# Suction pool cleaner

**Who it is for**
- Owners of small and mid-sized private pools, who want the floor and walls cleaned without brushing.
- It joins our own-brand pool range and is built by a contract maker, so it must reach the owner with little to set up and few spare parts to stock.
- This is a cheap product. Cost weighs heavily in every choice.

**What it does**
- Runs on the pool's filter pump alone: 3.2 to 4.3 m³/h, with suction peaks of 0.55 bar.
- Moves at 2 m a minute or more, over floor and walls.
- Takes in leaves and grit up to 8 mm and passes them to the pool's filter.
- Crosses drain covers that stand 10 mm proud.
- Frees itself from corners and ladders.
- Doesn't wind up its hose.
- Sinks by itself and comes to rest on its underside, however it lands.

**Limits**
- Assembled, without hose: within 850 mm long, 550 mm wide and 650 mm high, for the shed shelf.
- No more than 2.2 kg dry, with one length of hose.

**Must fit**
- Standard 38 mm pool hose with soft tapered cuffs about 48 mm deep, in a string of about 10 m.

**Loads**
- Pulled off the floor by hand: 100 N upwards.
- Hauled out by its hose: 60 N.
- Pushing against a wall: 12 N.

**Environment and life**
- Pools to 2.5 m deep, with chlorinated water and full sun, for five seasons.
- Wearing parts last 2,500 running hours. The owner changes them without tools.

**Volume**
- 50,000 a year.

# The design

**1. What the water can do**

The pump gives 3.2 to 4.3 m³/h and nothing else, so the drive has to live on that flow and let 8 mm stones through. At 5 beats a second, 2 m a minute needs steps of 2,000 / 300 = 7 mm. The other cases are 100 N on a handle, 60 N along the hose, 12 N at the point that touches a wall, and 0.55 bar trying to crush the suction side.

**2. A soft valve in place of a turbine**

A turbine would need blades, a shaft, gears and driven feet. In a 28 mm throat with a 10 mm hub, 9 mm is left beside the hub and the blades sweep through it, so an 8 mm stone can jam there and leaves can wrap the shaft.

I choose a silicone tube with a flattened waist. Fast water lowers the pressure in the waist and draws it shut. The stopped column jolts the head forward, and suction in the chamber round the tube pulls the waist open again. The open waist is about 10 mm high and 300 mm² in area. At 3.2 m³/h the water runs at 3 m/s there, so ½ · 1,000 · 3² = 4.5 kPa of dynamic pressure. I estimate that 2 to 3 kPa of it acts across the 2.5 mm wall. The beat has to be proved in a tank.

The eight foot slots are 9 mm high, lower than the waist, so a round stone that enters also passes.

**3. A tube at 45 degrees**

Valve, deflector, swivel and hose spigot lie in one line that ends 705 mm from the foot's centre.
- Upright, it would stand 36 + 705 = 741 mm high, over the 650 mm limit.
- At 20 degrees, with 228 mm of disc behind it, it would be 228 + 705 · cos 20° = 890 mm long, over 850 mm.
- At 45 degrees, with its sole flat, the head measures about 736 × 456 × 544 mm.

**4. Holding on without sticking**

A soft disc spreads the suction over floor or wall. Its flat part is about 360 mm across, so each 0.01 bar beneath it presses with about 100 N. A sealed disc would pin the head. Six 11 mm holes and 54 of 4 mm let water in, and twelve runners underneath keep suction from flattening the disc and shutting them.

Thirty-six fins ride up on obstacles. At their outer ends the long ones clear the floor by 27 mm and the short ones by 13.5 mm. The disc turns freely in the foot pad's groove, with 1.5 mm of play on the diameter. Disc and pad are TPU.

**5. Rolling off corners**

A fixed hoop would rub along a wall. A free 384 mm wheel rolls, and at this tilt its rim leads the disc by 216 mm. Of the 12 N thrust, 8.5 N acts along the tube. If one spoke takes it all, 8.5 N · 159 mm = 1.35 N·m on an upright rib of 3.6 × 12.8 mm gives 14 MPa, which polypropylene bears.

The hub clicks on to the hand nut. The thrust tips it, which puts about 8.5 · 165 / 50 = 28 N on the prongs at the far side, and one may have to take it all. I estimate that prongs 2.8 mm thick would let go at 13 to 18 N each, and slip. Their stiffness goes with the cube of the thickness, so at 4 mm they hold (4 / 2.8)³ = 2.9 times as much, or 38 to 52 N each. Pulled straight, all six let go only at about 230 to 310 N, so the owner has to tip the wheel off, a few prongs at a time, by the spokes beside the hub.

**6. A hose that doesn't wind up**

The swivel pipe runs on two lands 120 mm apart, inside a long acetal hand nut whose neck reaches up into the hose connector. With 10 N across the spigot the lands carry 16 and 6 N. At a friction of 0.2 that is 0.07 N·m. A suction peak can press the flange on its HDPE washer with 0.055 · π · 16.6² = 48 N, which adds 0.15 N·m for an instant. The running fit is the only seal, since a slight inward leak does no harm.

Two latches hold the connector. With 14 × 0.8 mm of catch each, 60 N gives 2.7 MPa.

**7. Landing foot down**

Two half hoops of 12 × 8 mm steel bar, 178 g together, lie in the foot. Sealed floats in the frame hold about 106 cm³ of air above them. That air lifts with 1.0 N, high up, which adds to the ballast's righting moment. At 2.5 m depth a float's 2.8 mm face, spanning 37 mm, sees 0.5 · 0.025 · 37² / 2.8² = 2.2 MPa.

**8. One frame, open to both sides**

The ASA frame is made of 3.7 mm bands that are wide across the machine, so two mould halves form them from the sides. The handle is two bands, 36 mm wide and 7 mm apart between centres, joined by a web. With 100 N in the middle of 190 mm, 4,750 N·mm on about 680 mm³ gives 7 MPa.

**9. A valve that the owner can change**

The polypropylene chamber screws into the frame, and its tip clamps the diaphragm on the seat. It comes free after two and a half turns, and the diaphragm then draws out below with the inner pipe. The chamber's 2.5 mm wall, 61 mm across at its widest, buckles at about 2 · 1,300 / 0.84 · (2.5 / 61)³ = 0.21 MPa, or 2.1 bar.

**Making it**

- At 50,000 a year, injection moulds pay for all the plastic pieces but the bought hose. Long bores are drafted and their cores piloted at the tip.
- ASA: frame, foot flange, ballast cover, floats, outer tube, cassette nut, locator and swivel pipe. It stands sun and can be welded or cemented to itself.
- Polypropylene: chamber, inner pipe, connector and wheel.
- Acetal: hand nut and retaining ring. The inner threads of hand nut and chamber are shallow and round, so that they strip off a plain core.
- Diaphragm: moulded liquid silicone on two cores that meet in the waist.
- Ballast: bent flat bar, zinc plated.
- Bought: one EPDM O-ring, 53 × 2 mm, and the hose. There are no cables.

**Putting it together**

1. Bed the ballast in the foot flange, weld on its cover, and weld the flange under the frame.
2. Cement the far float halves to the frame's ribs and weld on the near halves.
3. Stretch the foot pad over the flange's lip.
4. Put the retaining ring on the diaphragm, push in the inner pipe, and feed both into the chamber from below.
5. Screw the chamber into the frame.
6. Cement outer tube and locator into the cassette nut, fit the greased O-ring, and screw the nut into the chamber.
7. Put swivel pipe and washer into the hand nut, and screw it on the tube until its detent clicks.
8. Click on wheel and connector. The owner stretches on the disc and pushes on the hose.

**Against the brief**

| Target | Verdict |
|---|---|
| Runs on 3.2 to 4.3 m³/h; 2 m a minute over floor and walls | To be tested |
| Suction peaks of 0.55 bar | Chamber met: it buckles at about 2.1 bar; diaphragm and hose to be tested |
| 8 mm grit | The waterway passes it: 9 mm slots, about 10 mm at the open waist. Getting under the disc's edge, and leaves, to be tested |
| 10 mm drain covers | Lowest fin ends clear 13.5 mm, but the foot's own edge is steep; crossing to be tested |
| Corners and ladders | Missed square on to a wall: the tube's end, with the hose beyond it, leads the wheel by about 64 mm and touches first. All else to be tested |
| Hose doesn't wind up | To be tested |
| Sinks, and rests on its underside however it lands | Missed. By estimate it sinks, weighing 130 to 170 g in water, and rights itself from a tilt of about 100 degrees; flat on its back it can stay there |
| Size | Met with the sole flat: 736 × 456 × 544 mm. Missed as it rests on a shelf: tipped about 20 degrees on to its keel, it is about 655 + 205 = 860 mm long, over 850 mm |
| 2.2 kg | Met by estimate: 1.9 kg |
| 38 mm hose | Size met: the spigot tapers from 38.6 to 37 mm over 50 mm, for cuffs 48 mm deep; towing 10 m of hose to be tested |
| 100 N lift | Handle met: 7 MPa, and ASA yields at about 40; the hold of the soft foot pad and disc to be tested |
| 60 N haul | To be tested: the latches bear only 2.7 MPa, but a pull leans them inward on 0.8 mm of catch, so work out that lean before release; the shallow round threads and the cuff's grip are unproved too |
| 12 N at the wall | Spokes met: 14 MPa, where polypropylene yields at about 25; hub met by estimate: one prong alone holds at least 38 N against 28 N; the rim between spokes and the hub's hold to be tested |
| 2.5 m depth | Float faces met, 2.2 of ASA's 40 MPa; tightness of the welds to be tested |
| 2,500 hours | 54 million beats at 6 a second; to be tested |
| Change without tools | No step needs a tool; wet hands on a smooth chamber, and tipping the wheel off its hub, to be tested |
| Five seasons of sun and chlorine | To be tested, acetal and TPU first |
| Little to set up; few spares | The owner fits only disc and hose; which spares to stock waits on the wear tests |
| Low cost | Not costed: the 21 moulds, material and assembly have to be priced before release |

Two more points stay open. Nothing steers the head, so coverage is left to chance: measure it in a pool, and add steering if patches stay dirty. Out of the water it tips toward the hose, on to the frame's keel under the tube, and is then too long for the shelf.

**Next**

The model that follows has none of these changes yet, and all hold up its release.

1. Move the wheel up the tube, or the spigot's end down it, by more than 64 / cos 45° = 91 mm in all, and reshape hand nut, connector and swivel pipe to suit. The rim then leads the tube's end, but the hose still reaches ahead of both: test that it bends aside and lets the rim meet the wall.
2. Add steel in the foot and air high in the frame until the head rolls off its back. Work out both amounts, then test them in a tank: it must still sink, and only 2.2 − 1.9 = 0.3 kg is left.
3. Deepen the keel, or shorten the tube, until the tipped head is within 850 mm.

design.py (build123d, millimetres) builds the pieces and their assembly, and ends with product, the parts list, where each made piece names the folder of its shop programs. Its other words: bodies: what moves as one, the first standing still; joins: how the copies of a body hold; joints: a tree, each at 0 in the pose drawn; holds_by: the pair that keeps a setting, or hand, or load; order: each copy with the way it comes from, and how far; show: about six seconds of the product at work; limbs: a latch, tab or flap that bends as part of its piece; yearly: how many are made in a year; spec: the ratings, loads, sizes and flows of such a product. Part 1 of 2:

FILE: design.py
"""Suction pool cleaner with a pinch diaphragm, a finned disc and a deflector wheel."""
import math
from collections import namedtuple

from build123d import *


# ---- The tube's axis. Stations are measured along it from the middle of the foot.
TILT = 45
AXIS_Z = 36
S_SEAT = 8  # floor of the frame's socket
S_MOUTH = 28
S_KNEE = 80
S_CHAMBER_TOP = 234
S_PIPE = 140  # lower end of the inner pipe
S_LOCATOR = 235
S_TUBE = 250  # flange of the outer tube
S_HAND_NUT = 422
S_WHEEL = 435
S_TUBE_TOP = 465
S_CONNECTOR = 496
S_CUFF = 646
CORE_DRAFT = math.tan(math.radians(0.55))
SIDE_DRAFT = math.tan(math.radians(0.7))
STRIP_DRAFT = math.tan(math.radians(0.9))
LEAD = 0.6  # lead-in on bores and spigots
DIRECTOR_H, DIRECTOR_W = 0.4, 0.7  # the ridge that an ultrasonic weld melts away; pieces are drawn standing on it
CEMENT = 0.1  # play a side in a solvent-cemented socket

# ---- Moulded threads
PITCH, THREAD_PLAY, AXIAL_PLAY, FLANK_PLAY = 4, 0.2, 0.4, 0.08
Thread = namedtuple("Thread", "bore depth flank round start turns inner_turns side")  # round: radius on the crests; start: station of the outer thread; side: the flank on which the inner one bears
SOCKET_THREAD = Thread(49, 1.3, 10, 0, 13, 3, 1, 1)  # its flanks are too steep to ride out of the segments
CHAMBER_THREAD = Thread(56.2, 0.9, 45, 0.8, 219, 2, 1.5, 1)  # a shallow round form, which strips off its core
TUBE_THREAD = Thread(41.4, 0.9, 45, 0.8, 454, 2, 2, -1)  # a shallow round form, which strips off its core
SEGMENTS, SEGMENT_ARC, SEGMENT_SLOT = 3, 80, 1.5  # the socket's thread is in segments, each over a slot in the seat
FIRST_SEGMENT = 5  # thirds of a turn up the chamber's thread: it is free only after two and a half turns
DETENTS, DETENT_R, DETENT_L, DETENT_GRIP, NOTCHES = 2, 4, 3.5, 0.25, 24  # bumps on the outer tube, which click into notches in the hand nut's mouth

# ---- Disc
DISC_T = 3
DISC_BORE = 104.5
DISC_BEAD_R, DISC_BEAD_H = 58, 5
DISC_FLAT_R = 150  # from here outward it lies on the floor
NOTCH_R, TOOTH_R = 180, 201
TEETH, TOOTH_ROUND = 36, 2.5
FIN_T, FIN_DRAFT = 3, 1.5
FIN_HEEL, FIN_RISE = (195, 1), 38  # where the fins' lower edges start, and their angle
LONG_FIN = (164, 228, 3)  # inner radius, outer radius, height of the tip's face
SHORT_FIN = (176, 211, 3)
RELIEF_HOLES, RELIEF_D, RELIEF_R = 6, 11, 90
BLEED_D, BLEED_RADII, BLEED_STEP = 4, (104, 125, 146), 15
RUNNERS, RUNNER_T, RUNNER_R, RUNNER_Z = 12, 2, (62, 138), 0.6  # ribs under the disc
DISC_TURN = 33

# ---- Foot pad
SOLE_D, SOLE_T, SOLE_BEVEL = 116, 11, 3
GROOVE_D, GROOVE_W = 103, 6
CHEEK_D, CHEEK_T, CHEEK_RIB = 120, 3, 4
PAD_FLATS, PAD_FLANGE_Z, PAD_H = 140, 24, 34
PAD_CORNER, PAD_EDGE = 14, 7
SLOTS, SLOT_W, REAR_SLOT_W, SLOT_H, SLOT_FLANK = 8, 22, 32, 9, 75  # lower than the open waist of the diaphragm, so that what enters also passes
STRETCH = 0.2  # of soft pieces on their seats

# ---- Frame
PLATE_D, PLATE_T = 120, 3.1
PILOT_D, PILOT_H, PILOT_SLOPE = 84, 1.2, 1.5  # the cone under the plate that centres the foot flange
SOCKET_D, SEAT_T = 55, 3
THROAT_D, NOZZLE_D, NOZZLE_L = 28, 32.4, 11  # the nozzle on the seat backs the diaphragm's inlet collar
HOOD_FLARE, HOOD_L, HOOD_WALL = 14, 52, 3.1
COLLAR_WALL, COLLAR_PLAY = 3.2, 0.25
BAND = 3.7
BAND_REACH = 36
RIB_T, RIB_HALF = 2.2, 4
TRAP_H, TRAP_HALF = 1, 1.5  # the rib that the floats close on
# Middle lines of the bands as (x, z, corner radius); each cell runs anticlockwise.
R_MIN = 2.6
LOOP_END, LOOP_TOP = (168, 191), (48, 223, 50)
POD_ROOT, POD_NOSE, POD_CHIN, POD_HEEL = (-21, 153), (-68, 153, 18), (-75, 72, 10), (-60, 58, R_MIN)
GRIP_END, GRIP_TOP, GRIP_ROOT = (196, 176), (50, 215, 43), (-15, 149, 30)  # the handle's inner band
GRIP_WEB, GRIP_WEB_Z = 2.4, 96  # the web between the handle's two bands
FORK, ELBOW, RIB_FOOT, TOE = (-38.5, 92), (-37, 70), (-51, 49, R_MIN), (-35, 34, R_MIN)
SOCKET_TOP, SOCKET_LOW = (-2, 70, R_MIN), (25, 43, R_MIN)
FRONT_OUTLINE = [(*LOOP_END, 1), LOOP_TOP, (*POD_ROOT, 4), POD_NOSE, POD_CHIN, TOE, (0, 34, 1)]
HANDLE_CELL = [(*GRIP_END, R_MIN), GRIP_TOP, GRIP_ROOT, (*FORK, 20), (*ELBOW, 7), SOCKET_TOP, SOCKET_LOW]
NOSE_CELL = [(*POD_ROOT, R_MIN), POD_NOSE, POD_CHIN, POD_HEEL]
SLIT_CELL = [(198, 183, R_MIN), LOOP_TOP, (*POD_ROOT, 20), POD_HEEL, RIB_FOOT, (*ELBOW, R_MIN), (*FORK, 20), GRIP_ROOT, GRIP_TOP, (*GRIP_END, R_MIN)]
HOOD_CELL = [(*ELBOW, R_MIN), RIB_FOOT, TOE, (10, 20, R_MIN), SOCKET_LOW, SOCKET_TOP]
RAMP_FOOT, RAMP_TOP, KEEL_ROOT, KEEL = (30, 24, R_MIN), (76, 60, 8), (136, 59), (177, 49, 20)
STERN, STRUT_END, STRUT_MID, SWEEP = (211, 95, 150), (222, 121, R_MIN), (202, 124, R_MIN), (172, 81, 90)
WING_BOW, WING_TIP, WING_BEND, WING_ROOT = (245, 178, 150), (250, 222, 4), (206, 178, 12), (156, 167, R_MIN)
REAR_OUTLINE = [RAMP_FOOT, RAMP_TOP, (*KEEL_ROOT, 40), KEEL, STERN, WING_BOW, WING_TIP, WING_BEND, WING_ROOT, (18, 40, 1)]
REAR_CELL = [RAMP_FOOT, RAMP_TOP, (*KEEL_ROOT, 16), SWEEP, STRUT_MID, (112, 137.5, R_MIN), (0, 45, R_MIN)]
FLOAT_CELL = [(*KEEL_ROOT, R_MIN), KEEL, STERN, STRUT_END, STRUT_MID, SWEEP]
WING_CELL = [STRUT_END, WING_BOW, WING_TIP, WING_BEND, WING_ROOT, (122, 136, R_MIN)]
WING_RIBS = [((241, 168), (164, 157)), ((232, 146), (152, 146)), ((194, 146), (191, 125.5))]
HEEL_POST = (56, 46, 14)  # props the ramp on the plate's rim: x, top, half width
COLLAR_OUTLINE = [(*LOOP_END, 6), (108, 207, 1), (94, 193, 1), (129, 170, 25), (138, 118, 1), (194, 174, 1)]
POD_SIDE = ((-80, 26), (-14, 18))  # (x, half width)
LOOP_FLARE = ((70, 18), (110, 21), (138, 29))
WING_SIDE = ((30, 19), (230, 12))  # (z, half width)

# ---- Floats
COVER_PROUD, COVER_EDGE = 2.2, 1.9
COVER_PLAY, COVER_WALL, COVER_FACE = 0.2, 3.2, 2.8
COVER_NIP = 0.1  # by which the welded halves pinch the frame's rib
TONGUE_T, TONGUE_H = 1.1, 1.5

# ---- Foot flange and ballast
NECK_D, NECK_Z = 90, 11
LIP_D, LIP_H = 96, 5.5
KEY_W, KEY_H = 4, 2.5
BRIM_D, BRIM_T, BRIM_WELD_D = 116, 3, 112  # the weld runs round the outside of the hood's mouth
BALLAST_D, BALLAST_WALL, BALLAST_H, BALLAST_ARC = 84, 8, 12, 178  # two half hoops of 12 x 8 flat bar
BALLAST_PLAY, CASE_WALL, LID_T = 0.4, 2.2, 2

# ---- Diaphragm
FLANGE_D, FLANGE_T, FLANGE_SQUEEZE = 45.8, 2.5, 0.5
DOVETAIL = 1.2  # the flange thickens toward its rim, so that it can't be drawn in under the chamber's tip
DIAPHRAGM_L, DIAPHRAGM_WALL = 150, 2.5
INLET_D, INLET_BORE, INLET_L, INLET_BEADS, INLET_GRIP = 39.4, 33, 16, (7, 12), 0.5
OUTLET_D, OUTLET_BORE, RING_SEAT_D, RING_Z = 40, 32.1, 37, 139
WAIST = [(14, 18.6, 18.6), (26, 19.3, 16), (46, 20.5, 11), (66, 21, 8), (86, 21, 8), (104, 20.5, 11.3), (120, 19, 15.3), (131, 17.4, 17.4)]  # z, half width, half thickness
PLEATS, PLEAT_T, PLEAT_PITCH, PLEAT_Z = 5, 2.4, 6, (92, 129)
PINCH_ROOT, PINCH_TIP, PINCH_HALF, PINCH_HINGE = 40, 86, 8, 11
PINCH = 6.8  # degrees at which the walls meet
RING_D, RING_BORE, RING_H = 40.4, 37.7, 6  # it squeezes the collar by a tenth over the pipe's bead, and no more once it is past

# ---- Cassette
CHAMBER_MOUTH, CHAMBER_NECK_D, CHAMBER_D, CHAMBER_WALL, KNEE_R = 40.8, 47, 58, 2.5, 60
STOP_D, STOP_T = 54, 2.2  # the chamber's shoulder on the socket's mouth
NUT_THREAD_L, SEAL_L = 12, 5
NUT_D, NUT_TOP_D, NUT_H, NUT_WALL, NUT_EDGE, NUT_LAND = 59.6, 54.5, 22, 3, 2.5, 1.2
ORING_BORE, ORING_CORD = 53, 2
ORING_SQUEEZE, ORING_GROOVE_W, ORING_LAND = 0.14, 2.7, 1.2
NUT_BORE, LOCATOR_BORE = 49.2, 43
FINGERS, FINGER_W, FINGER_T = 4, 8, 3
PIPE_D, PIPE_WALL, PIPE_L = 33.4, 1.7, 280
PIPE_BEAD_L, PIPE_NECK_D, PIPE_NECK_L = 3, 32.8, 20  # the retaining ring locks behind the bead
PIPE_FLANGE_D, PIPE_FLANGE_T, PIPE_RIB = 38, 2.5, (1.6, 20)
TUBE_D, TUBE_FOOT_D, TUBE_BORE = 40, 41, 36.8
TUBE_FLANGE_T, TUBE_THREAD_L, TUBE_MOUTH = 3, 15, 28.6

# ---- Swivel
WASHER_D, WASHER_T = 40.8, 2  # wider than the crests of the hand nut's thread, behind which it is captive
SWIVEL_D, SWIVEL_WALL, SWIVEL_FLANGE_D, SWIVEL_FLANGE_T = 33.2, 2.8, 37, 3
GATE_FLAT = 0.6  # on the rim of the swivel's flange; it keeps the gate's vestige off the hand nut
LAND_L, RELIEF = 10, 0.25  # the swivel pipe runs on a land at each end of the hand nut's neck
LATCH_W, LATCH_L, LATCH_GAP = 14, 28, 2  # two latches hook over the end of the connector's spigot
LATCH_CATCH, LATCH_TAB = 0.8, 9  # their backs are square; with the hose off, their tabs are pinched to free it
STUB_PLAY, RIM_L, RIM_SLOPE = 0.15, 5, 0.5  # the rim inside the spigot's tip, which lies between the pipe's shoulder and its latches
RUN, END_PLAY = 0.25, 0.4  # running play a side, and along the axis
SHOULDER_D, SHOULDER_T, JOURNAL_D = 55, 3, 48
CLIP_GROOVE, CLIP_RELEASE = (45.8, 32, 39.6), 55  # diameter, from, to; the wheel is tipped off over its upper wall, which has this slope
BEAD_TOP, STEP_D = 45, 46.4  # the square step stops a wheel that is offered prongs first
NUT_NECK_D, NUT_NECK_Z = 40, 53
GRIPS, GRIP_D, GRIP_T, GRIP_TOP_Z = 12, 44.4, 2, 72  # ribs for the fingers
HAND_NUT_L, SLEEVE_WALL = 178, 1.9  # its neck reaches up inside the connector
SKIRT_BORE = 42.8  # clear of the hand nut
CONNECTOR_D, CONNECTOR_RING_D, CONNECTOR_RING_H = 47, 50.5, 11
CONNECTOR_BEAD = (52, 121, 132)  # diameter, from, to
CONNECTOR_L = 142
SPIGOT_D, SPIGOT_TIP_D, SPIGOT_L = 38.6, 37, 50  # 38 mm pool hose taper
SPIGOT_RINGS, SPIGOT_RING_H = (14, 24, 34), 0.3  # serrations, as on a male hose cuff
CUFF_GRIP = 0.06  # the hose's cuff is 0.5 under the taper, and is drawn stretched over it

# ---- Deflector wheel
WHEEL_R = 188
BAR, BAR_ROOT, BAR_TIP = 4.2, 1.5, 1.2  # half sizes of the cross-shaped section
SPOKES, ARC_SPAN, ARC_R = 3, 48, 104
HUB_HALF, SPOKE_RIB = 6.5, 1.35  # the spokes deepen to the hub's height, and their upright rib is thicker by this factor
HUB_D, HUB_WALL, HUB_PLAY, HUB_WEB = 67, 4, 0.35, 3.6  # the wall is the prongs' thickness too: one alone has to hold when a thrust tips the wheel
PRONGS, PRONG_W, BARB, BARB_H = 6, 11, 0.8, 5
LUG_WALL, LUG_LEAD = 3.4, 0.8  # the lugs run on the hand nut's shoulder
WHEEL_TURN = -136

# ---- Hose section, 38 mm
HOSE_D, HOSE_ROOT_D, HOSE_BORE, HOSE_PITCH = 44, 39.5, 36, 6
CUFF_D, CUFF_LIP_D, CUFF_L, CUFF_LIP_L = 45, 51, 48, 9
MALE_D, MALE_L, SERRATION = 38.6, 54, 6
HOSE_PATH = [(574, -17, 603), (647, -65, 632), (723, -125, 604), (792, -180, 508), (832, -200, 390)]
HOSE_END_WAY = (1, 0, -5)

AXIS = Location((0, 0, AXIS_Z), (0, 90 - TILT, 0))
ALONG = (math.cos(math.radians(TILT)), 0, math.sin(math.radians(TILT)))
BACK = tuple(-v for v in ALONG)
S_CHAMBER = S_SEAT + FLANGE_T
S_NUT = S_CHAMBER_TOP - NUT_THREAD_L - SEAL_L
S_SWIVEL = S_TUBE_TOP + WASHER_T
S_ORING = S_CHAMBER_TOP - ORING_LAND - ORING_GROOVE_W / 2
S_RIM = S_CUFF + SPIGOT_L - RIM_L
SWIVEL_L = S_CUFF + SPIGOT_L + END_PLAY + LATCH_TAB - S_SWIVEL
BRIM_Z = PAD_H - DIRECTOR_H - BRIM_T
LID_Z = NECK_Z + LID_T
FOOT_BORE = BALLAST_D - 2 * (BALLAST_WALL + BALLAST_PLAY + CASE_WALL)
DISC_Z = SOLE_T + 0.3


def station(s, turn=0):
    """The place of a piece that sits on the tube's axis."""
    return AXIS * Location((0, 0, s), (0, 0, turn))


def on_axis(s):
    return [round(v, 3) for v in station(s).position]


def chamber_r(s):
    return CHAMBER_D / 2 + CORE_DRAFT * (s - S_KNEE)


def seal_bore_r(s):
    """Of the chamber's top, over its thread and the O-ring."""
    return CHAMBER_THREAD.bore / 2 + CORE_DRAFT * (s - S_NUT + 2)


def nut_bore_r(s):
    """Of the cassette nut's socket, in which the outer tube and the locator are cemented."""
    return NUT_BORE / 2 - SIDE_DRAFT * (s - S_LOCATOR)


def hand_nut_bore_r(s):
    return TUBE_THREAD.bore / 2 - STRIP_DRAFT * (s - TUBE_THREAD.start - PITCH)


def swivel_r(s):
    """Of the swivel pipe above its lower land."""
    return SWIVEL_D / 2 - RELIEF - CORE_DRAFT * (s - S_SWIVEL - SWIVEL_FLANGE_T)


def swivel_bore_r(s):
    return SWIVEL_D / 2 - SWIVEL_WALL - CORE_DRAFT * (s - S_SWIVEL)


def rim_r():
    """Inside the tip of the connector's spigot."""
    return swivel_r(S_RIM) - LATCH_CATCH


def pipe_r(s):
    return PIPE_D / 2 - CORE_DRAFT * (s - S_PIPE)


def tube_bore_r(s):
    return TUBE_BORE / 2 - CORE_DRAFT * (s - S_TUBE)


def pipe_guide_r():
    """Of the inner pipe's ribs, and of its land in the locator."""
    return tube_bore_r(S_PIPE + PIPE_L) - RUN


def disc_under(r):
    return DISC_Z * min(max((DISC_FLAT_R - r) / (DISC_FLAT_R - DISC_BEAD_R), 0), 1)


def turned(*points):
    """A half section (r, z) revolved about Z."""
    with BuildPart() as part:
        with BuildSketch(Plane.XZ):
            with BuildLine():
                Polyline(*points, close=True)
            make_face()
        revolve(axis=Axis.Z)
    return part.part


def director(r, z):
    """The ridge (r, z) for an ultrasonic weld, on a face that looks up, from outside inward."""
    return [(r + DIRECTOR_W / 2, z), (r + 0.1, z + DIRECTOR_H), (r - 0.1, z + DIRECTOR_H), (r - DIRECTOR_W / 2, z)]


def root_r(thread):
    """The radius that an outer thread stands on."""
    return thread.bore / 2 - THREAD_PLAY - thread.depth


def crest_width(thread):
    return (PITCH - AXIAL_PLAY) / 2 - (thread.depth - THREAD_PLAY) * math.tan(math.radians(thread.flank))


def inner_start(thread):
    """The station where the inner thread starts, drawn up against the outer one's flank."""
    return thread.start + thread.side * ((PITCH - AXIAL_PLAY) / 2 + FLANK_PLAY)


def ridge(thread, way, z, turns):
    """A right-hand ridge that starts on X at height z: the outer thread (way -1) or the inner one (1)."""
    crest = thread.bore / 2 - (thread.depth if way > 0 else THREAD_PLAY)
    depth, top = thread.depth + 0.45, crest_width(thread) / 2
    base = top + depth * math.tan(math.radians(thread.flank))
    step = min(turns, 0.5)
    with BuildPart() as arc:
        with BuildLine():
            Helix(PITCH, PITCH * step, crest)
        with BuildSketch(Plane.XZ):
            Polygon((crest, -top), (crest + way * depth, -base), (crest + way * depth, base), (crest, top), align=None)
            if thread.round:
                fillet(vertices().group_by(Axis.X)[0 if way > 0 else -1], thread.round)
        sweep(is_frenet=True)
    return [Location((0, 0, z + PITCH * step * k), (0, 0, 360 * step * k)) * arc.part for k in range(round(turns / step))]


def outer_thread(thread, origin):
    return ridge(thread, -1, thread.start - origin, thread.turns)


def inner_thread(thread, origin):
    return ridge(thread, 1, inner_start(thread) - origin, thread.inner_turns)


def cell_face(corners, inset, y, least=0.6):
    """A cell of the frame, set in from its middle lines, in the plane at y."""
    points, radii = [], []
    for before, (x, z, r), after in zip([corners[-1], *corners], corners, [*corners[1:], corners[0]]):
        come, go = Vector(x - before[0], z - before[1]).normalized(), Vector(after[0] - x, after[1] - z).normalized()
        points.append(Vector(x, z) + Vector(-come.Y - go.Y, come.X + go.X) * inset / (1 + come.dot(go)))
        radii.append(max(r - inset * math.copysign(1, come.cross(go).Z), least))
    with BuildSketch(Plane.XZ.offset(-y)) as cell:
        with BuildLine():
            FilletPolyline(*points, radius=radii, close=True)
        make_face()
    return cell.sketch


def cell_body(corners, *levels, least=0.6):
    """A cell drawn through levels (y, inset)."""
    with BuildPart() as part:
        loft([cell_face(corners, inset, y, least) for y, inset in levels], ruled=True)
    return part.part


def web(corners):
    """The outside of a set of bands, drafted both ways from the middle plane."""
    edge = -BAND / 2 + SIDE_DRAFT * BAND_REACH
    return cell_body(corners, (-BAND_REACH, edge), (0, -BAND / 2), (BAND_REACH, edge))


def window(corners, trap=False):
    """An opening between bands; trap leaves a rib round its middle."""
    reach = BAND_REACH + 1
    side = [(TRAP_HALF, BAND / 2 + TRAP_H), (TRAP_HALF + TRAP_H / 2, BAND / 2)] if trap else []
    side.append((reach, BAND / 2 - SIDE_DRAFT * reach))
    return cell_body(corners, *[(-y, d) for y, d in side[::-1]], *([] if trap else [(0, BAND / 2)]), *side)


def front_width(less=0.0):
    """The front of the frame as seen from above."""
    (x0, w0), (x1, w1) = POD_SIDE
    with BuildPart() as part:
        with BuildSketch(Plane.XY.offset(PAD_H + PLATE_T / 2)):
            with BuildLine():
                flare = [(x, w - less) for x, w in LOOP_FLARE]
                Polyline((x0, 0), (x0, w0 - less), (x1, w1 - less), flare[0])
                ThreePointArc(*flare)
                Polyline(flare[-1], (200, flare[-1][1]), (200, 0))
                mirror(about=Plane.XZ)
            make_face()
        extrude(amount=200)
    return part.part


def rear_width(less=0.0):
    """The rear of the frame as seen from behind."""
    (z0, w0), (z1, w1) = WING_SIDE
    with BuildPart() as part:
        with BuildSketch(Plane.YZ):
            Polygon((less - w0, z0), (w0 - less, z0), (w1 - less, z1), (less - w1, z1), align=None)
        extrude(amount=260)
        split(bisect_by=Plane.XY.offset(PAD_H + PLATE_T / 2))
    return part.part


def cassette_way(top=S_CHAMBER_TOP + 20):
    """The throat, the socket's bore round the nozzle, and the way of the chamber through the collar."""
    bore, throat, nozzle, tip = SOCKET_THREAD.bore / 2, THROAT_D / 2, NOZZLE_D / 2, S_SEAT + NOZZLE_L
    return AXIS * turned((0, S_SEAT - SEAT_T), (throat, S_SEAT - SEAT_T), (throat + 0.2, tip), (nozzle - 1.2, tip), (nozzle - 0.15, tip - 3), (nozzle, S_SEAT), (bore, S_SEAT),
                         (bore + CORE_DRAFT * (S_MOUTH - S_SEAT), S_MOUTH - LEAD), (bore + 0.5, S_MOUTH), (STOP_D / 2 + 0.4, S_MOUTH),
                         (chamber_r(S_KNEE) + COLLAR_PLAY, S_KNEE), (chamber_r(top) + COLLAR_PLAY, top), (0, top))


def hood(less=0.0, start=S_SEAT - SEAT_T):
    """The cone that flares from the socket down to the plate."""
    flare = math.tan(math.radians(HOOD_FLARE))
    r = SOCKET_D / 2 - less
    return AXIS * turned((0, S_SEAT - HOOD_L), (r + flare * HOOD_L, S_SEAT - HOOD_L), (r + flare * (S_SEAT - start), start), (0, start))


def segment_places():
    """Where the segments of the socket's thread start."""
    return [station(inner_start(SOCKET_THREAD) + PITCH * k / SEGMENTS, 360 * k / SEGMENTS) for k in range(FIRST_SEGMENT, FIRST_SEGMENT + SEGMENTS)]


def segment_slots():
    """The room under each segment, open through the seat."""
    bore, top, drop = SOCKET_THREAD.bore / 2 + 0.15, PITCH * SEGMENT_ARC / 720, S_MOUTH - S_SEAT
    with BuildPart() as slot:
        with BuildSketch(Plane.XZ):
            Polygon((bore, top), (bore - SEGMENT_SLOT, top), (bore - SEGMENT_SLOT - CORE_DRAFT * drop, -drop), (bore + CORE_DRAFT * drop, -drop), align=None)
        revolve(axis=Axis.Z, revolution_arc=SEGMENT_ARC)
    return [place * slot.part for place in segment_places()]


def make_frame():
    """Plate, hood, socket, front loop, rear wing and collar in one moulding."""
    rim, pilot, top = PLATE_D / 2, PILOT_D / 2, PAD_H + PLATE_T
    with BuildPart() as grip:
        add(cell_body(SLIT_CELL, (-GRIP_WEB / 2, BAND / 4), (GRIP_WEB / 2, BAND / 4)))
        split(bisect_by=Plane.XY.offset(GRIP_WEB_Z))
        add(web(FRONT_OUTLINE), mode=Mode.INTERSECT)
    with BuildPart() as front:
        add(web(FRONT_OUTLINE))
        for cell in (HANDLE_CELL, SLIT_CELL, HOOD_CELL):
            add(window(cell), mode=Mode.SUBTRACT)
        add(window(NOSE_CELL, trap=True), mode=Mode.SUBTRACT)
        add(front_width(), mode=Mode.INTERSECT)
        add(grip.part)
    with BuildPart() as rear:
        add(web(REAR_OUTLINE))
        for cell in (REAR_CELL, WING_CELL):
            add(window(cell), mode=Mode.SUBTRACT)
        add(window(FLOAT_CELL, trap=True), mode=Mode.SUBTRACT)
        add(rear_width(), mode=Mode.INTERSECT)
        for (x0, z0), (x1, z1) in WING_RIBS:
            with BuildSketch(Plane((x0, 0, z0), x_dir=(0, 1, 0), z_dir=(x1 - x0, 0, z1 - z0))):
                thick, thin = RIB_T / 2, RIB_T / 2 - 0.1
                Polygon((-RIB_HALF, -thin), (0, -thick), (RIB_HALF, -thin), (RIB_HALF, thin), (0, thick), (-RIB_HALF, thin), align=None)
            extrude(amount=math.hypot(x1 - x0, z1 - z0))
        x, high, half = HEEL_POST
        with BuildSketch(Plane.XY.offset(PAD_H + PLATE_T / 2)), Locations((x, 0)):
            thick, thin = RIB_T / 2, RIB_T / 2 - SIDE_DRAFT * half
            Polygon((-thin, -half), (thin, -half), (thick, 0), (thin, half), (-thin, half), (-thick, 0), align=None)
        extrude(amount=high - PAD_H - PLATE_T)
    with BuildPart() as collar:
        low, high = S_KNEE, S_CHAMBER_TOP + 15
        add(AXIS * turned((0, low), *[(chamber_r(s) + COLLAR_PLAY + COLLAR_WALL, s) for s in (low, high)], (0, high)))
        add(web(COLLAR_OUTLINE), mode=Mode.INTERSECT)
    with BuildPart() as socket:
        add(hood(start=S_SEAT))
        split(bisect_by=Plane.XY.offset(PAD_H + PLATE_T / 3))
        add(AXIS * turned((0, S_SEAT - SEAT_T), (SOCKET_D / 2, S_SEAT - SEAT_T), (SOCKET_D / 2 + 0.3, S_MOUTH - LEAD), (SOCKET_D / 2 - 0.3, S_MOUTH), (0, S_MOUTH)))
    with BuildPart() as frame:
        # Plate, drafted on top toward both sides
        add(turned((0, PAD_H - PILOT_H), (pilot, PAD_H - PILOT_H), (pilot + PILOT_SLOPE, PAD_H), (rim, PAD_H), (rim, top - 2), (rim - 3, top + 1), (0, top + 1)))
        with BuildSketch(Plane.YZ):
            Polygon((-PLATE_D, 0), (PLATE_D, 0), (PLATE_D, top - SIDE_DRAFT * PLATE_D), (0, top), (-PLATE_D, top - SIDE_DRAFT * PLATE_D), align=None)
        extrude(amount=PLATE_D, both=True, mode=Mode.INTERSECT)
        add([front.part, rear.part, collar.part, socket.part])
        add(hood(HOOD_WALL), mode=Mode.SUBTRACT)
        add([cassette_way(), *segment_slots()], mode=Mode.SUBTRACT)
        segment = ridge(SOCKET_THREAD, 1, 0, (SEGMENT_ARC - 2) / 360)[0]
        add([place * Rot(0, 0, 1) * segment for place in segment_places()])
    return frame.part


def make_foot_flange():
    """Welded by its brim under the frame's plate. It encases the ballast, and the foot pad is stretched over its lip"""
    neck, lip, brim, bore, pilot = NECK_D / 2, LIP_D / 2, BRIM_D / 2, FOOT_BORE / 2, PILOT_D / 2
    step, top, ledge = NECK_Z + LIP_H, BRIM_Z + BRIM_T, LID_Z + BALLAST_PLAY + BALLAST_H
    inner, outer, roof = bore + CASE_WALL, BALLAST_D / 2 + BALLAST_PLAY, top - PILOT_H - CASE_WALL
    with BuildPart() as part:
        # Neck, lip and brim; the funnel in its top clears the frame's socket
        add(turned((bore - 0.15, LID_Z), (neck - 0.1, LID_Z), (neck, NECK_Z), (lip - 2, NECK_Z), (lip, step - 1.2), (lip, step - 0.15), (neck + 0.1, step), (neck - 0.1, BRIM_Z - 0.1),
                   (brim, BRIM_Z + 0.2), (brim, top), *director(BRIM_WELD_D / 2, top), (pilot + PILOT_SLOPE, top), (pilot, top - PILOT_H), (bore + top - PILOT_H - ledge - 0.6, top - PILOT_H), (bore, ledge + 0.6)))
        # The ballast's pocket, with a ledge over it to hold it down
        add(turned((inner - 0.15, LID_Z), (outer + 0.1, LID_Z), (outer - 0.1, ledge), (outer - 1.6, ledge), (outer - 1.7, roof), (inner + roof - ledge, roof), (inner, ledge)), mode=Mode.SUBTRACT)
        with BuildSketch(Plane.XY.offset(step - 1)):  # keys for the pad, from the lip to the brim
            with PolarLocations(neck + KEY_H / 2 - 0.5, 2):
                Rectangle(KEY_H + 1, KEY_W)
        extrude(amount=BRIM_Z + 2 - step)
    return part.part


def make_ballast():
    """Half a steel hoop, which lies low in the foot, bedded in polyurethane sealant"""
    with BuildPart() as part:
        with BuildSketch(Plane.XZ), Locations((BALLAST_D / 2, 0)):
            Rectangle(BALLAST_WALL, BALLAST_H, align=(Align.MAX, Align.MIN))
        revolve(axis=Axis.Z, revolution_arc=BALLAST_ARC)
    return part.part


def make_ballast_cover():
    """Seals the ballast into the foot flange with a weld on each side of it"""
    bore, outer = FOOT_BORE / 2 - 0.15, NECK_D / 2 - 0.25
    return turned((bore + LEAD, 0), (outer, 0), (outer, LID_T - 0.3), (outer - 0.3, LID_T), *director(outer - CASE_WALL / 2, LID_T), *director(bore + CASE_WALL / 2, LID_T), (bore, LID_T), (bore, LEAD))


def cover(cell, width, side):
    """Half of a float that fills a cell of the frame and seats on its rib. The near half (side -1) has the tongue of the weld, and stands on its ridge until that is melted."""
    outer, reach = BAND / 2 + COVER_PLAY, BAND_REACH
    inner, lean = outer + COVER_WALL, SIDE_DRAFT * reach
    with BuildPart() as room:
        add(cell_body(cell, (-side * 2 * TONGUE_H, inner), (side * reach, inner + lean), least=1.5))
        add(width(COVER_FACE - COVER_PROUD), mode=Mode.INTERSECT)
    with BuildPart() as part:
        seam = DIRECTOR_H * (side < 0)
        step = TRAP_HALF - COVER_PLAY / 2 + (seam - COVER_NIP) * (side < 0)
        add(cell_body(cell, (-seam, outer + TRAP_H), (side * step, outer + TRAP_H), (side * (step + TRAP_H / 2), outer), (side * reach, outer - lean), least=COVER_EDGE + 0.6))
        add(width(-COVER_PROUD), mode=Mode.INTERSECT)
        fillet(faces().sort_by(Axis.Y)[-(side > 0)].edges(), COVER_EDGE)
        if side < 0:
            add(cell_body(cell, (-1, inner - TONGUE_T), (TONGUE_H - seam, inner - TONGUE_T), least=1.9))
            middle, foot, tip = inner - TONGUE_T / 2, TONGUE_H - seam, 0.1
            add(cell_body(cell, (foot, middle - DIRECTOR_W / 2), (TONGUE_H, middle - tip), least=1.75))
            add(cell_body(cell, (foot, middle + DIRECTOR_W / 2), (TONGUE_H, middle + tip), least=1.65), mode=Mode.SUBTRACT)
        else:
            add(cell_body(cell, (-1, inner - TONGUE_T - 0.04), (TONGUE_H, inner - TONGUE_T - 0.04), least=1.9), mode=Mode.SUBTRACT)
        add(room.part, mode=Mode.SUBTRACT)
    return part.part


def make_nose_float_near():
    return cover(NOSE_CELL, front_width, -1)


def make_nose_float_far():
    return cover(NOSE_CELL, front_width, 1)


def make_float_half_near():
    return cover(FLOAT_CELL, rear_width, -1)


def make_float_half_far():
    return cover(FLOAT_CELL, rear_width, 1)


def make_foot_pad():
    """Soft sole with slots for the water, the disc's groove and a bumper."""
    groove, bore, wide, brim = GROOVE_D / 2, NECK_D / 2 - STRETCH, LIP_D / 2 + STRETCH, BRIM_D / 2 + STRETCH
    cheek = SOLE_T + GROOVE_W
    with BuildPart() as part:
        # Eight-sided bumper flange
        with BuildSketch(Plane.XY.offset(PAD_FLANGE_Z - 1)):
            RegularPolygon(PAD_FLATS / 2, 8, major_radius=False, rotation=22.5)
            fillet(vertices(), PAD_CORNER)
        extrude(amount=PAD_H - PAD_FLANGE_Z + 1, taper=2)
        fillet(edges().group_by(Axis.Z)[-1], PAD_EDGE)
        add(turned((0, PAD_FLANGE_Z - 2), (PAD_FLATS, PAD_FLANGE_Z - 2), (PAD_FLATS, PAD_FLANGE_Z + 3), (groove, PAD_FLANGE_Z), (0, PAD_FLANGE_Z)), mode=Mode.SUBTRACT)
        # Sole, groove for the disc and its upper cheek
        add(turned((0, 0), (SOLE_D / 2 - SOLE_BEVEL, 0), (SOLE_D / 2, SOLE_T - SOLE_BEVEL), (SOLE_D / 2, SOLE_T - 0.3), (groove, SOLE_T), (groove, cheek), (CHEEK_D / 2, cheek + 0.3),
                   (CHEEK_D / 2, cheek + CHEEK_T - 1), (groove, cheek + CHEEK_T), (groove, PAD_FLANGE_Z + 1), (0, PAD_FLANGE_Z + 1)))
        # A rib at each side props the cheek
        with BuildSketch(Plane.XY.offset(cheek + 1)):
            with PolarLocations(groove - 1, 2, start_angle=90):
                Trapezoid(CHEEK_RIB + 1, CHEEK_D / 2 - groove, 87, rotation=-90, align=(Align.CENTER, Align.MIN))
        extrude(amount=PAD_FLANGE_Z - cheek)
        # Bore, stepped for the foot flange's lip and brim
        step = NECK_Z + LIP_H
        add(turned((0, 0), (wide + 0.4, 0), (wide, step), (bore, step), (bore, BRIM_Z - 2), (bore + 2, BRIM_Z), (brim, BRIM_Z), (brim + 0.2, PAD_H), (0, PAD_H)), mode=Mode.SUBTRACT)
        with PolarLocations(NECK_D / 2, 2), Locations((0, 0, step)):
            Box(2 * (KEY_H + STRETCH), KEY_W + 2 * STRETCH, PAD_H, align=(Align.CENTER, Align.CENTER, Align.MIN), mode=Mode.SUBTRACT)
        for k in range(SLOTS):
            with BuildSketch(Plane.YZ.rotated((0, 0, 360 * k / SLOTS))):
                Trapezoid(SLOT_W if k else REAR_SLOT_W, SLOT_H, SLOT_FLANK, align=(Align.CENTER, Align.MIN))
            extrude(amount=SOLE_D, mode=Mode.SUBTRACT)
    return part.part


def fin(start, end, tip):
    """An upright fin along X, which rises past the end of its tooth."""
    rise = FIN_HEEL[1] + (end - FIN_HEEL[0]) * math.tan(math.radians(FIN_RISE))
    top = FIN_T / 2 - (rise + tip) * math.tan(math.radians(FIN_DRAFT))
    with BuildPart() as part:
        with BuildSketch(Plane.XZ):
            with BuildLine():
                root = (start, DISC_T - 0.5)
                Polyline(root, (start, FIN_HEEL[1]), FIN_HEEL, (end, rise), (end - 1, rise + tip))
                SagittaArc((end - 1, rise + tip), root, rise / 12)
            make_face()
        extrude(amount=FIN_T, both=True)
        with BuildSketch(Plane.YZ):
            Polygon((-FIN_T / 2, 0), (FIN_T / 2, 0), (top, rise + tip + 1), (-top, rise + tip + 1), align=None)
        extrude(amount=end + 1, mode=Mode.INTERSECT)
    return part.part


def make_disc():
    """Soft seal that suction holds to the floor; its fins ride up on walls and fittings."""
    bore, half = DISC_BORE / 2, 180 / TEETH
    with BuildPart() as runner:
        r0, r1 = RUNNER_R
        with BuildSketch(Plane.XZ):
            Polygon((r0, disc_under(r0) + 1), (r0, disc_under(r0)), (r0 + 3, RUNNER_Z), (r1, RUNNER_Z), (r1 + 4, disc_under(r1 + 4) + 1), align=None)
        extrude(amount=RUNNER_T, both=True)
        with BuildSketch(Plane.YZ):
            Trapezoid(RUNNER_T + 0.5, DISC_Z + 1, 90 - FIN_DRAFT, rotation=180, align=(Align.CENTER, Align.MAX))
        extrude(amount=DISC_FLAT_R, mode=Mode.INTERSECT)
    with BuildPart() as part:
        add(turned((bore + 0.2, DISC_Z), (DISC_BEAD_R, DISC_Z), (DISC_FLAT_R, 0), (TOOTH_R + 1, 0), (TOOTH_R + 1, DISC_T), (DISC_FLAT_R, DISC_T),
                   (DISC_BEAD_R + 3, disc_under(DISC_BEAD_R + 3) + DISC_T), (DISC_BEAD_R - 1, DISC_Z + DISC_BEAD_H), (bore + 0.2, DISC_Z + DISC_BEAD_H), (bore, DISC_Z + DISC_T / 2)))
        # Pointed teeth, each with a fin on it
        with BuildSketch():
            outline = [Vector(r, 0).rotate(Axis.Z, 2 * half * k + turn) for k in range(TEETH) for r, turn in ((TOOTH_R, 0), (NOTCH_R, half))]
            Polygon(*outline, align=None)
            fillet(vertices(), TOOTH_ROUND)
        extrude(amount=20, mode=Mode.INTERSECT)
        with PolarLocations(0, TEETH // 2):
            add(fin(*LONG_FIN))
        with PolarLocations(0, TEETH // 2, start_angle=2 * half):
            add(fin(*SHORT_FIN))
        # Runners keep suction from flattening it on the floor, which would shut its holes
        with PolarLocations(0, RUNNERS, start_angle=half + BLEED_STEP / 2):
            add(runner.part)
        # Holes that limit the grip and keep a film of water under the disc
        with BuildSketch():
            with PolarLocations(RELIEF_R, RELIEF_HOLES, start_angle=half):
                Circle(RELIEF_D / 2)
            for r in BLEED_RADII:
                for row in (1, 2, 3):
                    with PolarLocations(r, RELIEF_HOLES, start_angle=half + BLEED_STEP * row):
                        Circle(BLEED_D / 2)
        extrude(amount=20, mode=Mode.SUBTRACT)
    return part.part


def waist(wall=0.0, longer=0.0):
    """The diaphragm between its collars: round at both ends, flat in the middle."""
    with BuildPart() as part:
        for k, (z, wide, thick) in enumerate(WAIST):
            z += longer * ((k == len(WAIST) - 1) - (k == 0))
            with BuildSketch(Plane.XY.offset(z)):
                Ellipse(wide - wall + 0.01, thick - wall, rotation=90)
        loft()
    return part.part


def make_diaphragm():
    """Pinch valve of 55 Shore A, the cleaner's only motor"""
    flange, seat = FLANGE_T + FLANGE_SQUEEZE, S_PIPE - S_SEAT
    inlet, outlet, grip, bead = INLET_D / 2, OUTLET_D / 2, OUTLET_BORE / 2, CHAMBER_MOUTH / 2 + INLET_GRIP
    beads = [p for z in INLET_BEADS for p in ((inlet, z - 2), (bead, z - 1), (bead, z + 1), (inlet, z + 2))]
    with BuildPart() as pleats:
        z0, z1 = PLEAT_Z
        with BuildSketch(*[Plane.XZ.offset((k - (PLEATS - 1) / 2) * PLEAT_PITCH) for k in range(PLEATS)]):
            Polygon((-4, z0 - 4), (4, z0 - 4), (13, z0 + 6), (17, z1 - 8), (17, z1), (-17, z1), (-17, z1 - 8), (-13, z0 + 6), align=None)
        extrude(amount=PLEAT_T / 2, both=True)
        Cylinder(outlet - 1.5, 2 * DIAPHRAGM_L, mode=Mode.INTERSECT)
    with BuildPart() as part:
        add([waist(), pleats.part])
        add(turned((0, 0), (FLANGE_D / 2, 0), (FLANGE_D / 2, flange + DOVETAIL), (CHAMBER_MOUTH / 2 + LEAD, flange), (inlet, flange), *beads, (inlet, INLET_L - 1), (inlet - 3, INLET_L + 1), (0, INLET_L + 1)))
        add(turned((0, seat - 5), (outlet - 4.5, seat - 5), (outlet - 1, seat - 2.5), (outlet - 1, RING_Z - 3), (outlet, RING_Z - 2), (outlet, RING_Z), (RING_SEAT_D / 2, RING_Z), (RING_SEAT_D / 2, RING_Z + RING_H),
                   (outlet - 0.4, RING_Z + RING_H), (outlet - 0.4, RING_Z + RING_H + 2), (outlet - 2, DIAPHRAGM_L), (0, DIAPHRAGM_L)))
        add(waist(DIAPHRAGM_WALL, 1.5), mode=Mode.SUBTRACT)
        add(turned((0, 0), (INLET_BORE / 2 + 1, 0), (INLET_BORE / 2, 2), (INLET_BORE / 2, WAIST[0][0]), (0, WAIST[0][0])), mode=Mode.SUBTRACT)
        add(turned((0, seat), (grip, seat), (grip, DIAPHRAGM_L - 1), (grip + 1, DIAPHRAGM_L), (0, DIAPHRAGM_L)), mode=Mode.SUBTRACT)
    return part.part


def make_retaining_ring():
    """Lies in the groove of the diaphragm's collar, and locks it behind the inner pipe's bead"""
    bore, outer = RING_BORE / 2, RING_D / 2
    return turned((bore + 0.3, 0), (outer, 0), (outer - 0.1, RING_H), (bore + 0.3, RING_H), (bore, RING_H - 0.5), (bore + 0.06, 0.5))


def make_chamber():
    """Screws into the frame's socket up to its shoulder; its sloping tip then grips the diaphragm's flange on the seat."""
    stop, knee, top = (s - S_CHAMBER for s in (S_MOUTH, S_KNEE, S_CHAMBER_TOP))
    bore, root, neck = CHAMBER_MOUTH / 2, root_r(SOCKET_THREAD), stop + STOP_T + 2
    seat, rim, mouth, inside = S_NUT - S_CHAMBER - 2, chamber_r(S_CHAMBER_TOP), seal_bore_r(S_CHAMBER_TOP), chamber_r(S_KNEE) - CHAMBER_WALL
    with BuildPart() as part:
        with BuildSketch(Plane.XZ):
            Polygon((bore + LEAD / 2, 0), (bore + LEAD, 0), (root, DOVETAIL), (root, stop), (STOP_D / 2, stop), (STOP_D / 2, stop + STOP_T - 0.5), (CHAMBER_NECK_D / 2 + 0.6, stop + STOP_T),
                    (CHAMBER_NECK_D / 2, neck), (chamber_r(S_KNEE), knee), (rim, top - LEAD), (rim - LEAD, top), (mouth + LEAD * 0.7, top), (mouth, top - 1.2),
                    (seal_bore_r(S_NUT - 2), seat), (inside + CORE_DRAFT * (seat - knee), seat - 0.5), (inside, knee), (bore + 0.3, neck), (bore, LEAD / 2), align=None)
            fillet(vertices().filter_by_position(Axis.Y, knee - 0.1, knee + 0.1), KNEE_R)
        revolve(axis=Axis.Z)
        add([*outer_thread(SOCKET_THREAD, S_CHAMBER), *inner_thread(CHAMBER_THREAD, S_CHAMBER)])
    return part.part


def make_inner_pipe():
    """Leads the water from the diaphragm to the swivel; the gap round it carries suction back to the chamber"""
    top, flange, reach = pipe_r(S_PIPE + PIPE_L), S_LOCATOR - S_PIPE, pipe_guide_r()
    thick, length = PIPE_RIB
    with BuildPart() as part:
        add(turned((0, 0), (PIPE_D / 2 - 0.9, 0), (PIPE_D / 2, PIPE_BEAD_L - 1), (PIPE_D / 2, PIPE_BEAD_L), (PIPE_NECK_D / 2, PIPE_BEAD_L + 1), (PIPE_NECK_D / 2, PIPE_NECK_L), (pipe_r(S_PIPE + PIPE_NECK_L), PIPE_NECK_L + 1),
                   (pipe_r(S_LOCATOR - PIPE_FLANGE_T), flange - PIPE_FLANGE_T), (PIPE_FLANGE_D / 2, flange - PIPE_FLANGE_T + 0.2),
                   (PIPE_FLANGE_D / 2, flange), (reach, flange), (reach, flange + FINGER_T), (pipe_r(S_LOCATOR), flange + 2 * FINGER_T), (top, PIPE_L - LEAD), (top - LEAD / 2, PIPE_L), (0, PIPE_L)))
        # Ribs that centre its top in the outer tube
        with BuildSketch(Plane.XZ):
            Polygon((top - 1, PIPE_L - length), (reach, PIPE_L - length + 4), (reach, PIPE_L - 5), (top - 1, PIPE_L - 1), align=None)
        rib = extrude(amount=thick / 2, both=True, mode=Mode.PRIVATE)
        with PolarLocations(0, FINGERS):
            add(rib)
        add(turned((0, 0), (PIPE_D / 2 - PIPE_WALL, 0), (top - PIPE_WALL, PIPE_L), (0, PIPE_L)), mode=Mode.SUBTRACT)
    return part.part


def make_locator():
    """Cemented into the cassette nut, up against the outer tube's flange; holds the inner pipe down by its fingers, between which suction passes"""
    outer, bore, high = nut_bore_r(S_LOCATOR) - CEMENT, LOCATOR_BORE / 2, S_TUBE - S_LOCATOR
    top = nut_bore_r(S_TUBE - LEAD) - CEMENT
    with BuildPart() as part:
        add(turned((bore, 0), (outer, 0), (top, high - LEAD), (top - LEAD, high), (bore + 0.2, high), (bore, FINGER_T)))
        with BuildSketch():
            with PolarLocations(bore - 3, FINGERS, start_angle=180 / FINGERS):
                Rectangle(8, FINGER_W)
            Circle(pipe_guide_r() + RUN, mode=Mode.SUBTRACT)
        extrude(amount=FINGER_T)
    return part.part


def detent_r():
    """Over the crests of the outer tube's bumps."""
    return hand_nut_bore_r(S_HAND_NUT) + DETENT_GRIP


def make_cassette_nut():
    """Its shoulder holds the outer tube's flange, which is cemented into it; it is screwed into the top of the chamber by that tube."""
    root, land, sleeve = root_r(CHAMBER_THREAD), CHAMBER_THREAD.bore / 2 - THREAD_PLAY, S_CHAMBER_TOP - S_NUT
    top, groove_r = sleeve + NUT_H, seal_bore_r(S_ORING) - ORING_CORD * (1 - ORING_SQUEEZE)
    groove, hole = sleeve - ORING_LAND - ORING_GROOVE_W, TUBE_FOOT_D / 2 + CEMENT
    with BuildPart() as part:
        with BuildSketch(Plane.XZ):
            Polygon((nut_bore_r(S_NUT) + LEAD, 0), (root - LEAD / 2, 0), (root, LEAD / 2), (root, NUT_THREAD_L), (land, NUT_THREAD_L), (land, groove), (groove_r, groove), (groove_r, groove + ORING_GROOVE_W),
                    (land, groove + ORING_GROOVE_W), (land, sleeve), (NUT_D / 2, sleeve), (NUT_D / 2 - SIDE_DRAFT * NUT_LAND, sleeve + NUT_LAND), (NUT_TOP_D / 2, top), (hole, top), (hole, top - NUT_WALL + LEAD / 2), (hole + LEAD / 2, top - NUT_WALL),
                    (nut_bore_r(S_NUT + top - NUT_WALL), top - NUT_WALL), (nut_bore_r(S_NUT + LEAD), LEAD), align=None)
            fillet(vertices().group_by(Axis.Y)[-1].sort_by(Axis.X)[-1], NUT_EDGE)
        revolve(axis=Axis.Z)
        add(outer_thread(CHAMBER_THREAD, S_NUT))
        # Keyways, through which the tube's bumps pass too
        with BuildSketch(Plane.XY.offset(top)), PolarLocations(detent_r() - DETENT_R, DETENTS, start_angle=90):
            Circle(DETENT_R + THREAD_PLAY)
        extrude(amount=-NUT_WALL, mode=Mode.SUBTRACT)
    return part.part


def detent(r, length):
    """A bump with sloping ends that runs up along Z, and whose crest lies at radius r on X."""
    with BuildPart() as part:
        with Locations((r - DETENT_R, 0, 0)):
            add(turned((0, -1), (DETENT_R - 2, -1), (DETENT_R, 0), (DETENT_R, length - 1), (DETENT_R - 2, length + 1), (0, length + 1)))
        split(bisect_by=Plane.YZ.offset(r - DETENT_R + 1))
    return part.part


def make_outer_tube():
    """Carries the hand nut, which its two bumps keep from working loose; its top is the seat of the thrust washer."""
    length, root, flange = S_TUBE_TOP - S_TUBE, root_r(TUBE_THREAD), nut_bore_r(S_TUBE + TUBE_FLANGE_T) - CEMENT
    lip, neck = length - TUBE_FLANGE_T, length - TUBE_THREAD_L
    with BuildPart() as part:
        add(turned((TUBE_BORE / 2 + 1, 0), (flange, 0), (flange, TUBE_FLANGE_T - LEAD / 2), (flange - LEAD / 2, TUBE_FLANGE_T), (TUBE_FOOT_D / 2, TUBE_FLANGE_T), (TUBE_D / 2, neck - 1), (root, neck),
                   (root, length - LEAD / 2), (root - LEAD / 2, length), (TUBE_MOUTH / 2, length), (TUBE_MOUTH / 2, lip), (tube_bore_r(S_TUBE + lip - 3), lip - 3), (TUBE_BORE / 2, 2)))
        add(outer_thread(TUBE_THREAD, S_TUBE))
        with Locations((0, 0, S_HAND_NUT + 1 - S_TUBE)), PolarLocations(0, DETENTS, start_angle=90):
            add(detent(detent_r(), DETENT_L - 1))
        with Locations((0, 0, TUBE_FLANGE_T)), PolarLocations(0, DETENTS, start_angle=90):  # keys for the cassette nut
            add(detent(detent_r(), NUT_WALL))
    return part.part


def make_thrust_washer():
    """Carries the swivel under suction; the hand nut clamps its rim on the outer tube"""
    bore, outer = TUBE_MOUTH / 2, WASHER_D / 2
    return turned((bore, 0), (outer, 0), (outer, WASHER_T - 0.3), (outer - 0.3, WASHER_T), (bore, WASHER_T))


def swivel_blank():
    flange, land, shoulder, back = SWIVEL_FLANGE_D / 2, SWIVEL_FLANGE_T + LAND_L, S_RIM - S_SWIVEL, SWIVEL_L - LATCH_TAB
    barb, neck = swivel_r(S_RIM), rim_r() - STUB_PLAY
    return turned((swivel_bore_r(S_SWIVEL), 0), (flange - 0.4, 0), (flange, 0.4), (flange, SWIVEL_FLANGE_T), (SWIVEL_D / 2, SWIVEL_FLANGE_T), (swivel_r(S_SWIVEL + land) + RELIEF, land),
                  (swivel_r(S_SWIVEL + land + 1), land + 1), (barb, shoulder - RIM_SLOPE * LATCH_CATCH), (neck, shoulder + RIM_SLOPE * STUB_PLAY), (neck, back), (barb, back), (barb, back + 3),
                  (neck - 0.6, SWIVEL_L), (swivel_bore_r(S_SWIVEL + SWIVEL_L), SWIVEL_L))


def latch_gaps():
    """What is left out beside the two latches: a slit, and all that would stand above the shoulder."""
    root, shoulder, side = SWIVEL_L - LATCH_TAB - LATCH_L, S_RIM - S_SWIVEL + 1, LATCH_W / 2
    with BuildPart() as part:
        for way in (1, -1):
            with BuildSketch(Plane.XZ):
                Polygon((side + 0.2, root), (side + LATCH_GAP - 0.2, root), (side + LATCH_GAP - 0.2, shoulder), (SWIVEL_D, shoulder), (SWIVEL_D, SWIVEL_L + 1), (side + 0.2, SWIVEL_L + 1), align=None)
            extrude(amount=way * SWIVEL_D / 2, taper=-1)
        mirror(about=Plane.YZ)
    return part.part


def make_swivel_pipe():
    """Turns with the hose; its flange is trapped under the hand nut, and its latches hold the connector"""
    with BuildPart() as part:
        add(swivel_blank())
        with Locations((SWIVEL_FLANGE_D / 2, 0, 0)):  # flat for the gate
            Box(2 * GATE_FLAT, SWIVEL_FLANGE_D, 3 * SWIVEL_FLANGE_T, mode=Mode.SUBTRACT)
        add(latch_gaps(), mode=Mode.SUBTRACT)
    return part.part

def make_hand_nut():
    """Screws on the outer tube, traps the swivel and its washer, and is the bearing of both swivel and wheel."""
    journal, neck, mouth, recess = JOURNAL_D / 2, NUT_NECK_D / 2, hand_nut_bore_r(S_HAND_NUT), SWIVEL_FLANGE_D / 2 + RUN
    groove, z0, z1 = CLIP_GROOVE
    release = (journal - groove / 2) / math.tan(math.radians(CLIP_RELEASE))
    stop, land, waist_z = S_SWIVEL - S_HAND_NUT, HAND_NUT_L - LAND_L, GRIP_TOP_Z + 10
    roof = stop + SWIVEL_FLANGE_T + END_PLAY

    def bore(z):
        return swivel_r(S_HAND_NUT + z) + RELIEF + RUN

    with BuildPart() as grip:
        for z, less in ((BEAD_TOP + 1, 0), (GRIP_TOP_Z, 0.3)):
            with BuildSketch(Plane.XY.offset(z)), Locations((GRIP_D / 2 - 1.5 - less, 0)):
                RectangleRounded(3, GRIP_T + 0.6 - 2 * less, 0.6)
        loft()
    with BuildPart() as part:
        add(turned((mouth + LEAD, 0), (SHOULDER_D / 2 - 1, 0), (SHOULDER_D / 2, 1), (SHOULDER_D / 2, SHOULDER_T - 0.05), (journal, SHOULDER_T + 0.05), (journal, z0 - 2), (groove / 2, z0), (groove / 2, z1),
                   (journal, z1 + release), (journal, BEAD_TOP), (STEP_D / 2, BEAD_TOP), (neck, NUT_NECK_Z), (neck - 0.3, GRIP_TOP_Z + 5), (bore(waist_z) + SLEEVE_WALL, waist_z),
                   (bore(HAND_NUT_L) + SLEEVE_WALL, HAND_NUT_L - LEAD), (bore(HAND_NUT_L) + SLEEVE_WALL - LEAD, HAND_NUT_L), (bore(HAND_NUT_L) - RELIEF, HAND_NUT_L), (bore(land) - RELIEF, land), (bore(land - 1), land - 1),
                   (bore(roof), roof + 0.2), (bore(roof) + 0.2, roof), (recess, roof), (recess + 0.1, stop), (hand_nut_bore_r(S_SWIVEL), stop), (mouth, LEAD)))
        add(inner_thread(TUBE_THREAD, S_HAND_NUT))
        with PolarLocations(0, GRIPS):
            add(grip.part)
        with PolarLocations(0, NOTCHES):
            add(detent(detent_r() + 0.05, DETENT_L + 0.5), mode=Mode.SUBTRACT)
    return part.part


def spigot_r(z):
    """Of the hose taper, z from its wide end."""
    return (SPIGOT_D - (SPIGOT_D - SPIGOT_TIP_D) * z / (SPIGOT_L - 1)) / 2


def serrations():
    """The saw teeth on the hose taper (r, z), z from its wide end."""
    return [p for z in SPIGOT_RINGS for p in ((spigot_r(z), z), (spigot_r(z) + SPIGOT_RING_H, z + 0.3), (spigot_r(z + 3), z + 3))]


def make_hose_connector():
    """Slides down the swivel pipe until the rim in its tip clicks under the latches; its spigot takes a 38 mm hose cuff."""
    r, ring, bore = CONNECTOR_D / 2, CONNECTOR_RING_D / 2, SKIRT_BORE / 2
    bead, z0, z1 = CONNECTOR_BEAD
    taper, rim, funnel = S_CUFF - S_CONNECTOR, S_RIM - S_CONNECTOR, CONNECTOR_L + 3
    top = taper + SPIGOT_L
    rings = [(radius, taper + z) for radius, z in serrations()]
    with BuildPart() as part:
        with BuildSketch(Plane.XZ):
            with BuildLine():
                Polyline((bead / 2 - 1.5, z1), (SPIGOT_D / 2 + 1, CONNECTOR_L - 2), (SPIGOT_D / 2, CONNECTOR_L), (SPIGOT_D / 2, taper), *rings, (SPIGOT_TIP_D / 2, top - 1), (SPIGOT_TIP_D / 2 - 1, top),
                         (rim_r(), top), (rim_r() + 0.05, rim), (swivel_r(S_RIM) + STUB_PLAY, rim - RIM_SLOPE * (LATCH_CATCH + STUB_PLAY)), (swivel_r(S_CONNECTOR + funnel) + STUB_PLAY, funnel),
                         (bore - CORE_DRAFT * z1, z1 - 1), (bore, LEAD), (bore + LEAD, 0), (ring - 1, 0), (ring, 1), (ring, CONNECTOR_RING_H - 2), (r + 0.3, CONNECTOR_RING_H), (r - 0.3, z0))
                ThreePointArc((r - 0.3, z0), (bead / 2, (z0 + z1) / 2 + 1), (bead / 2 - 1.5, z1))
            make_face()
        revolve(axis=Axis.Z)
    return part.part


def bar_section(plane, high=BAR, rib=1.0):
    """The cross-shaped section of the wheel's rim and spokes."""
    half = [Vector(BAR, -BAR_TIP), Vector(BAR, BAR_TIP), Vector(rib * BAR_ROOT, BAR_ROOT), Vector(rib * BAR_TIP, high), Vector(-rib * BAR_TIP, high), Vector(-rib * BAR_ROOT, BAR_ROOT)]
    with BuildSketch(plane) as section:
        Polygon(*half, *[-p for p in half], align=None)
    return section.sketch


def hub_bore():
    """The inside of the hub's prongs (r, z), from the barbs down to their roots."""
    bore, high = JOURNAL_D / 2 + HUB_PLAY, S_HAND_NUT + CLIP_GROOVE[2] - S_WHEEL - END_PLAY / 2
    barb = JOURNAL_D / 2 - BARB
    return [(barb, high), (barb + 0.05, high - 1.5), (bore - 0.2, high - BARB_H), (bore, HUB_HALF)]
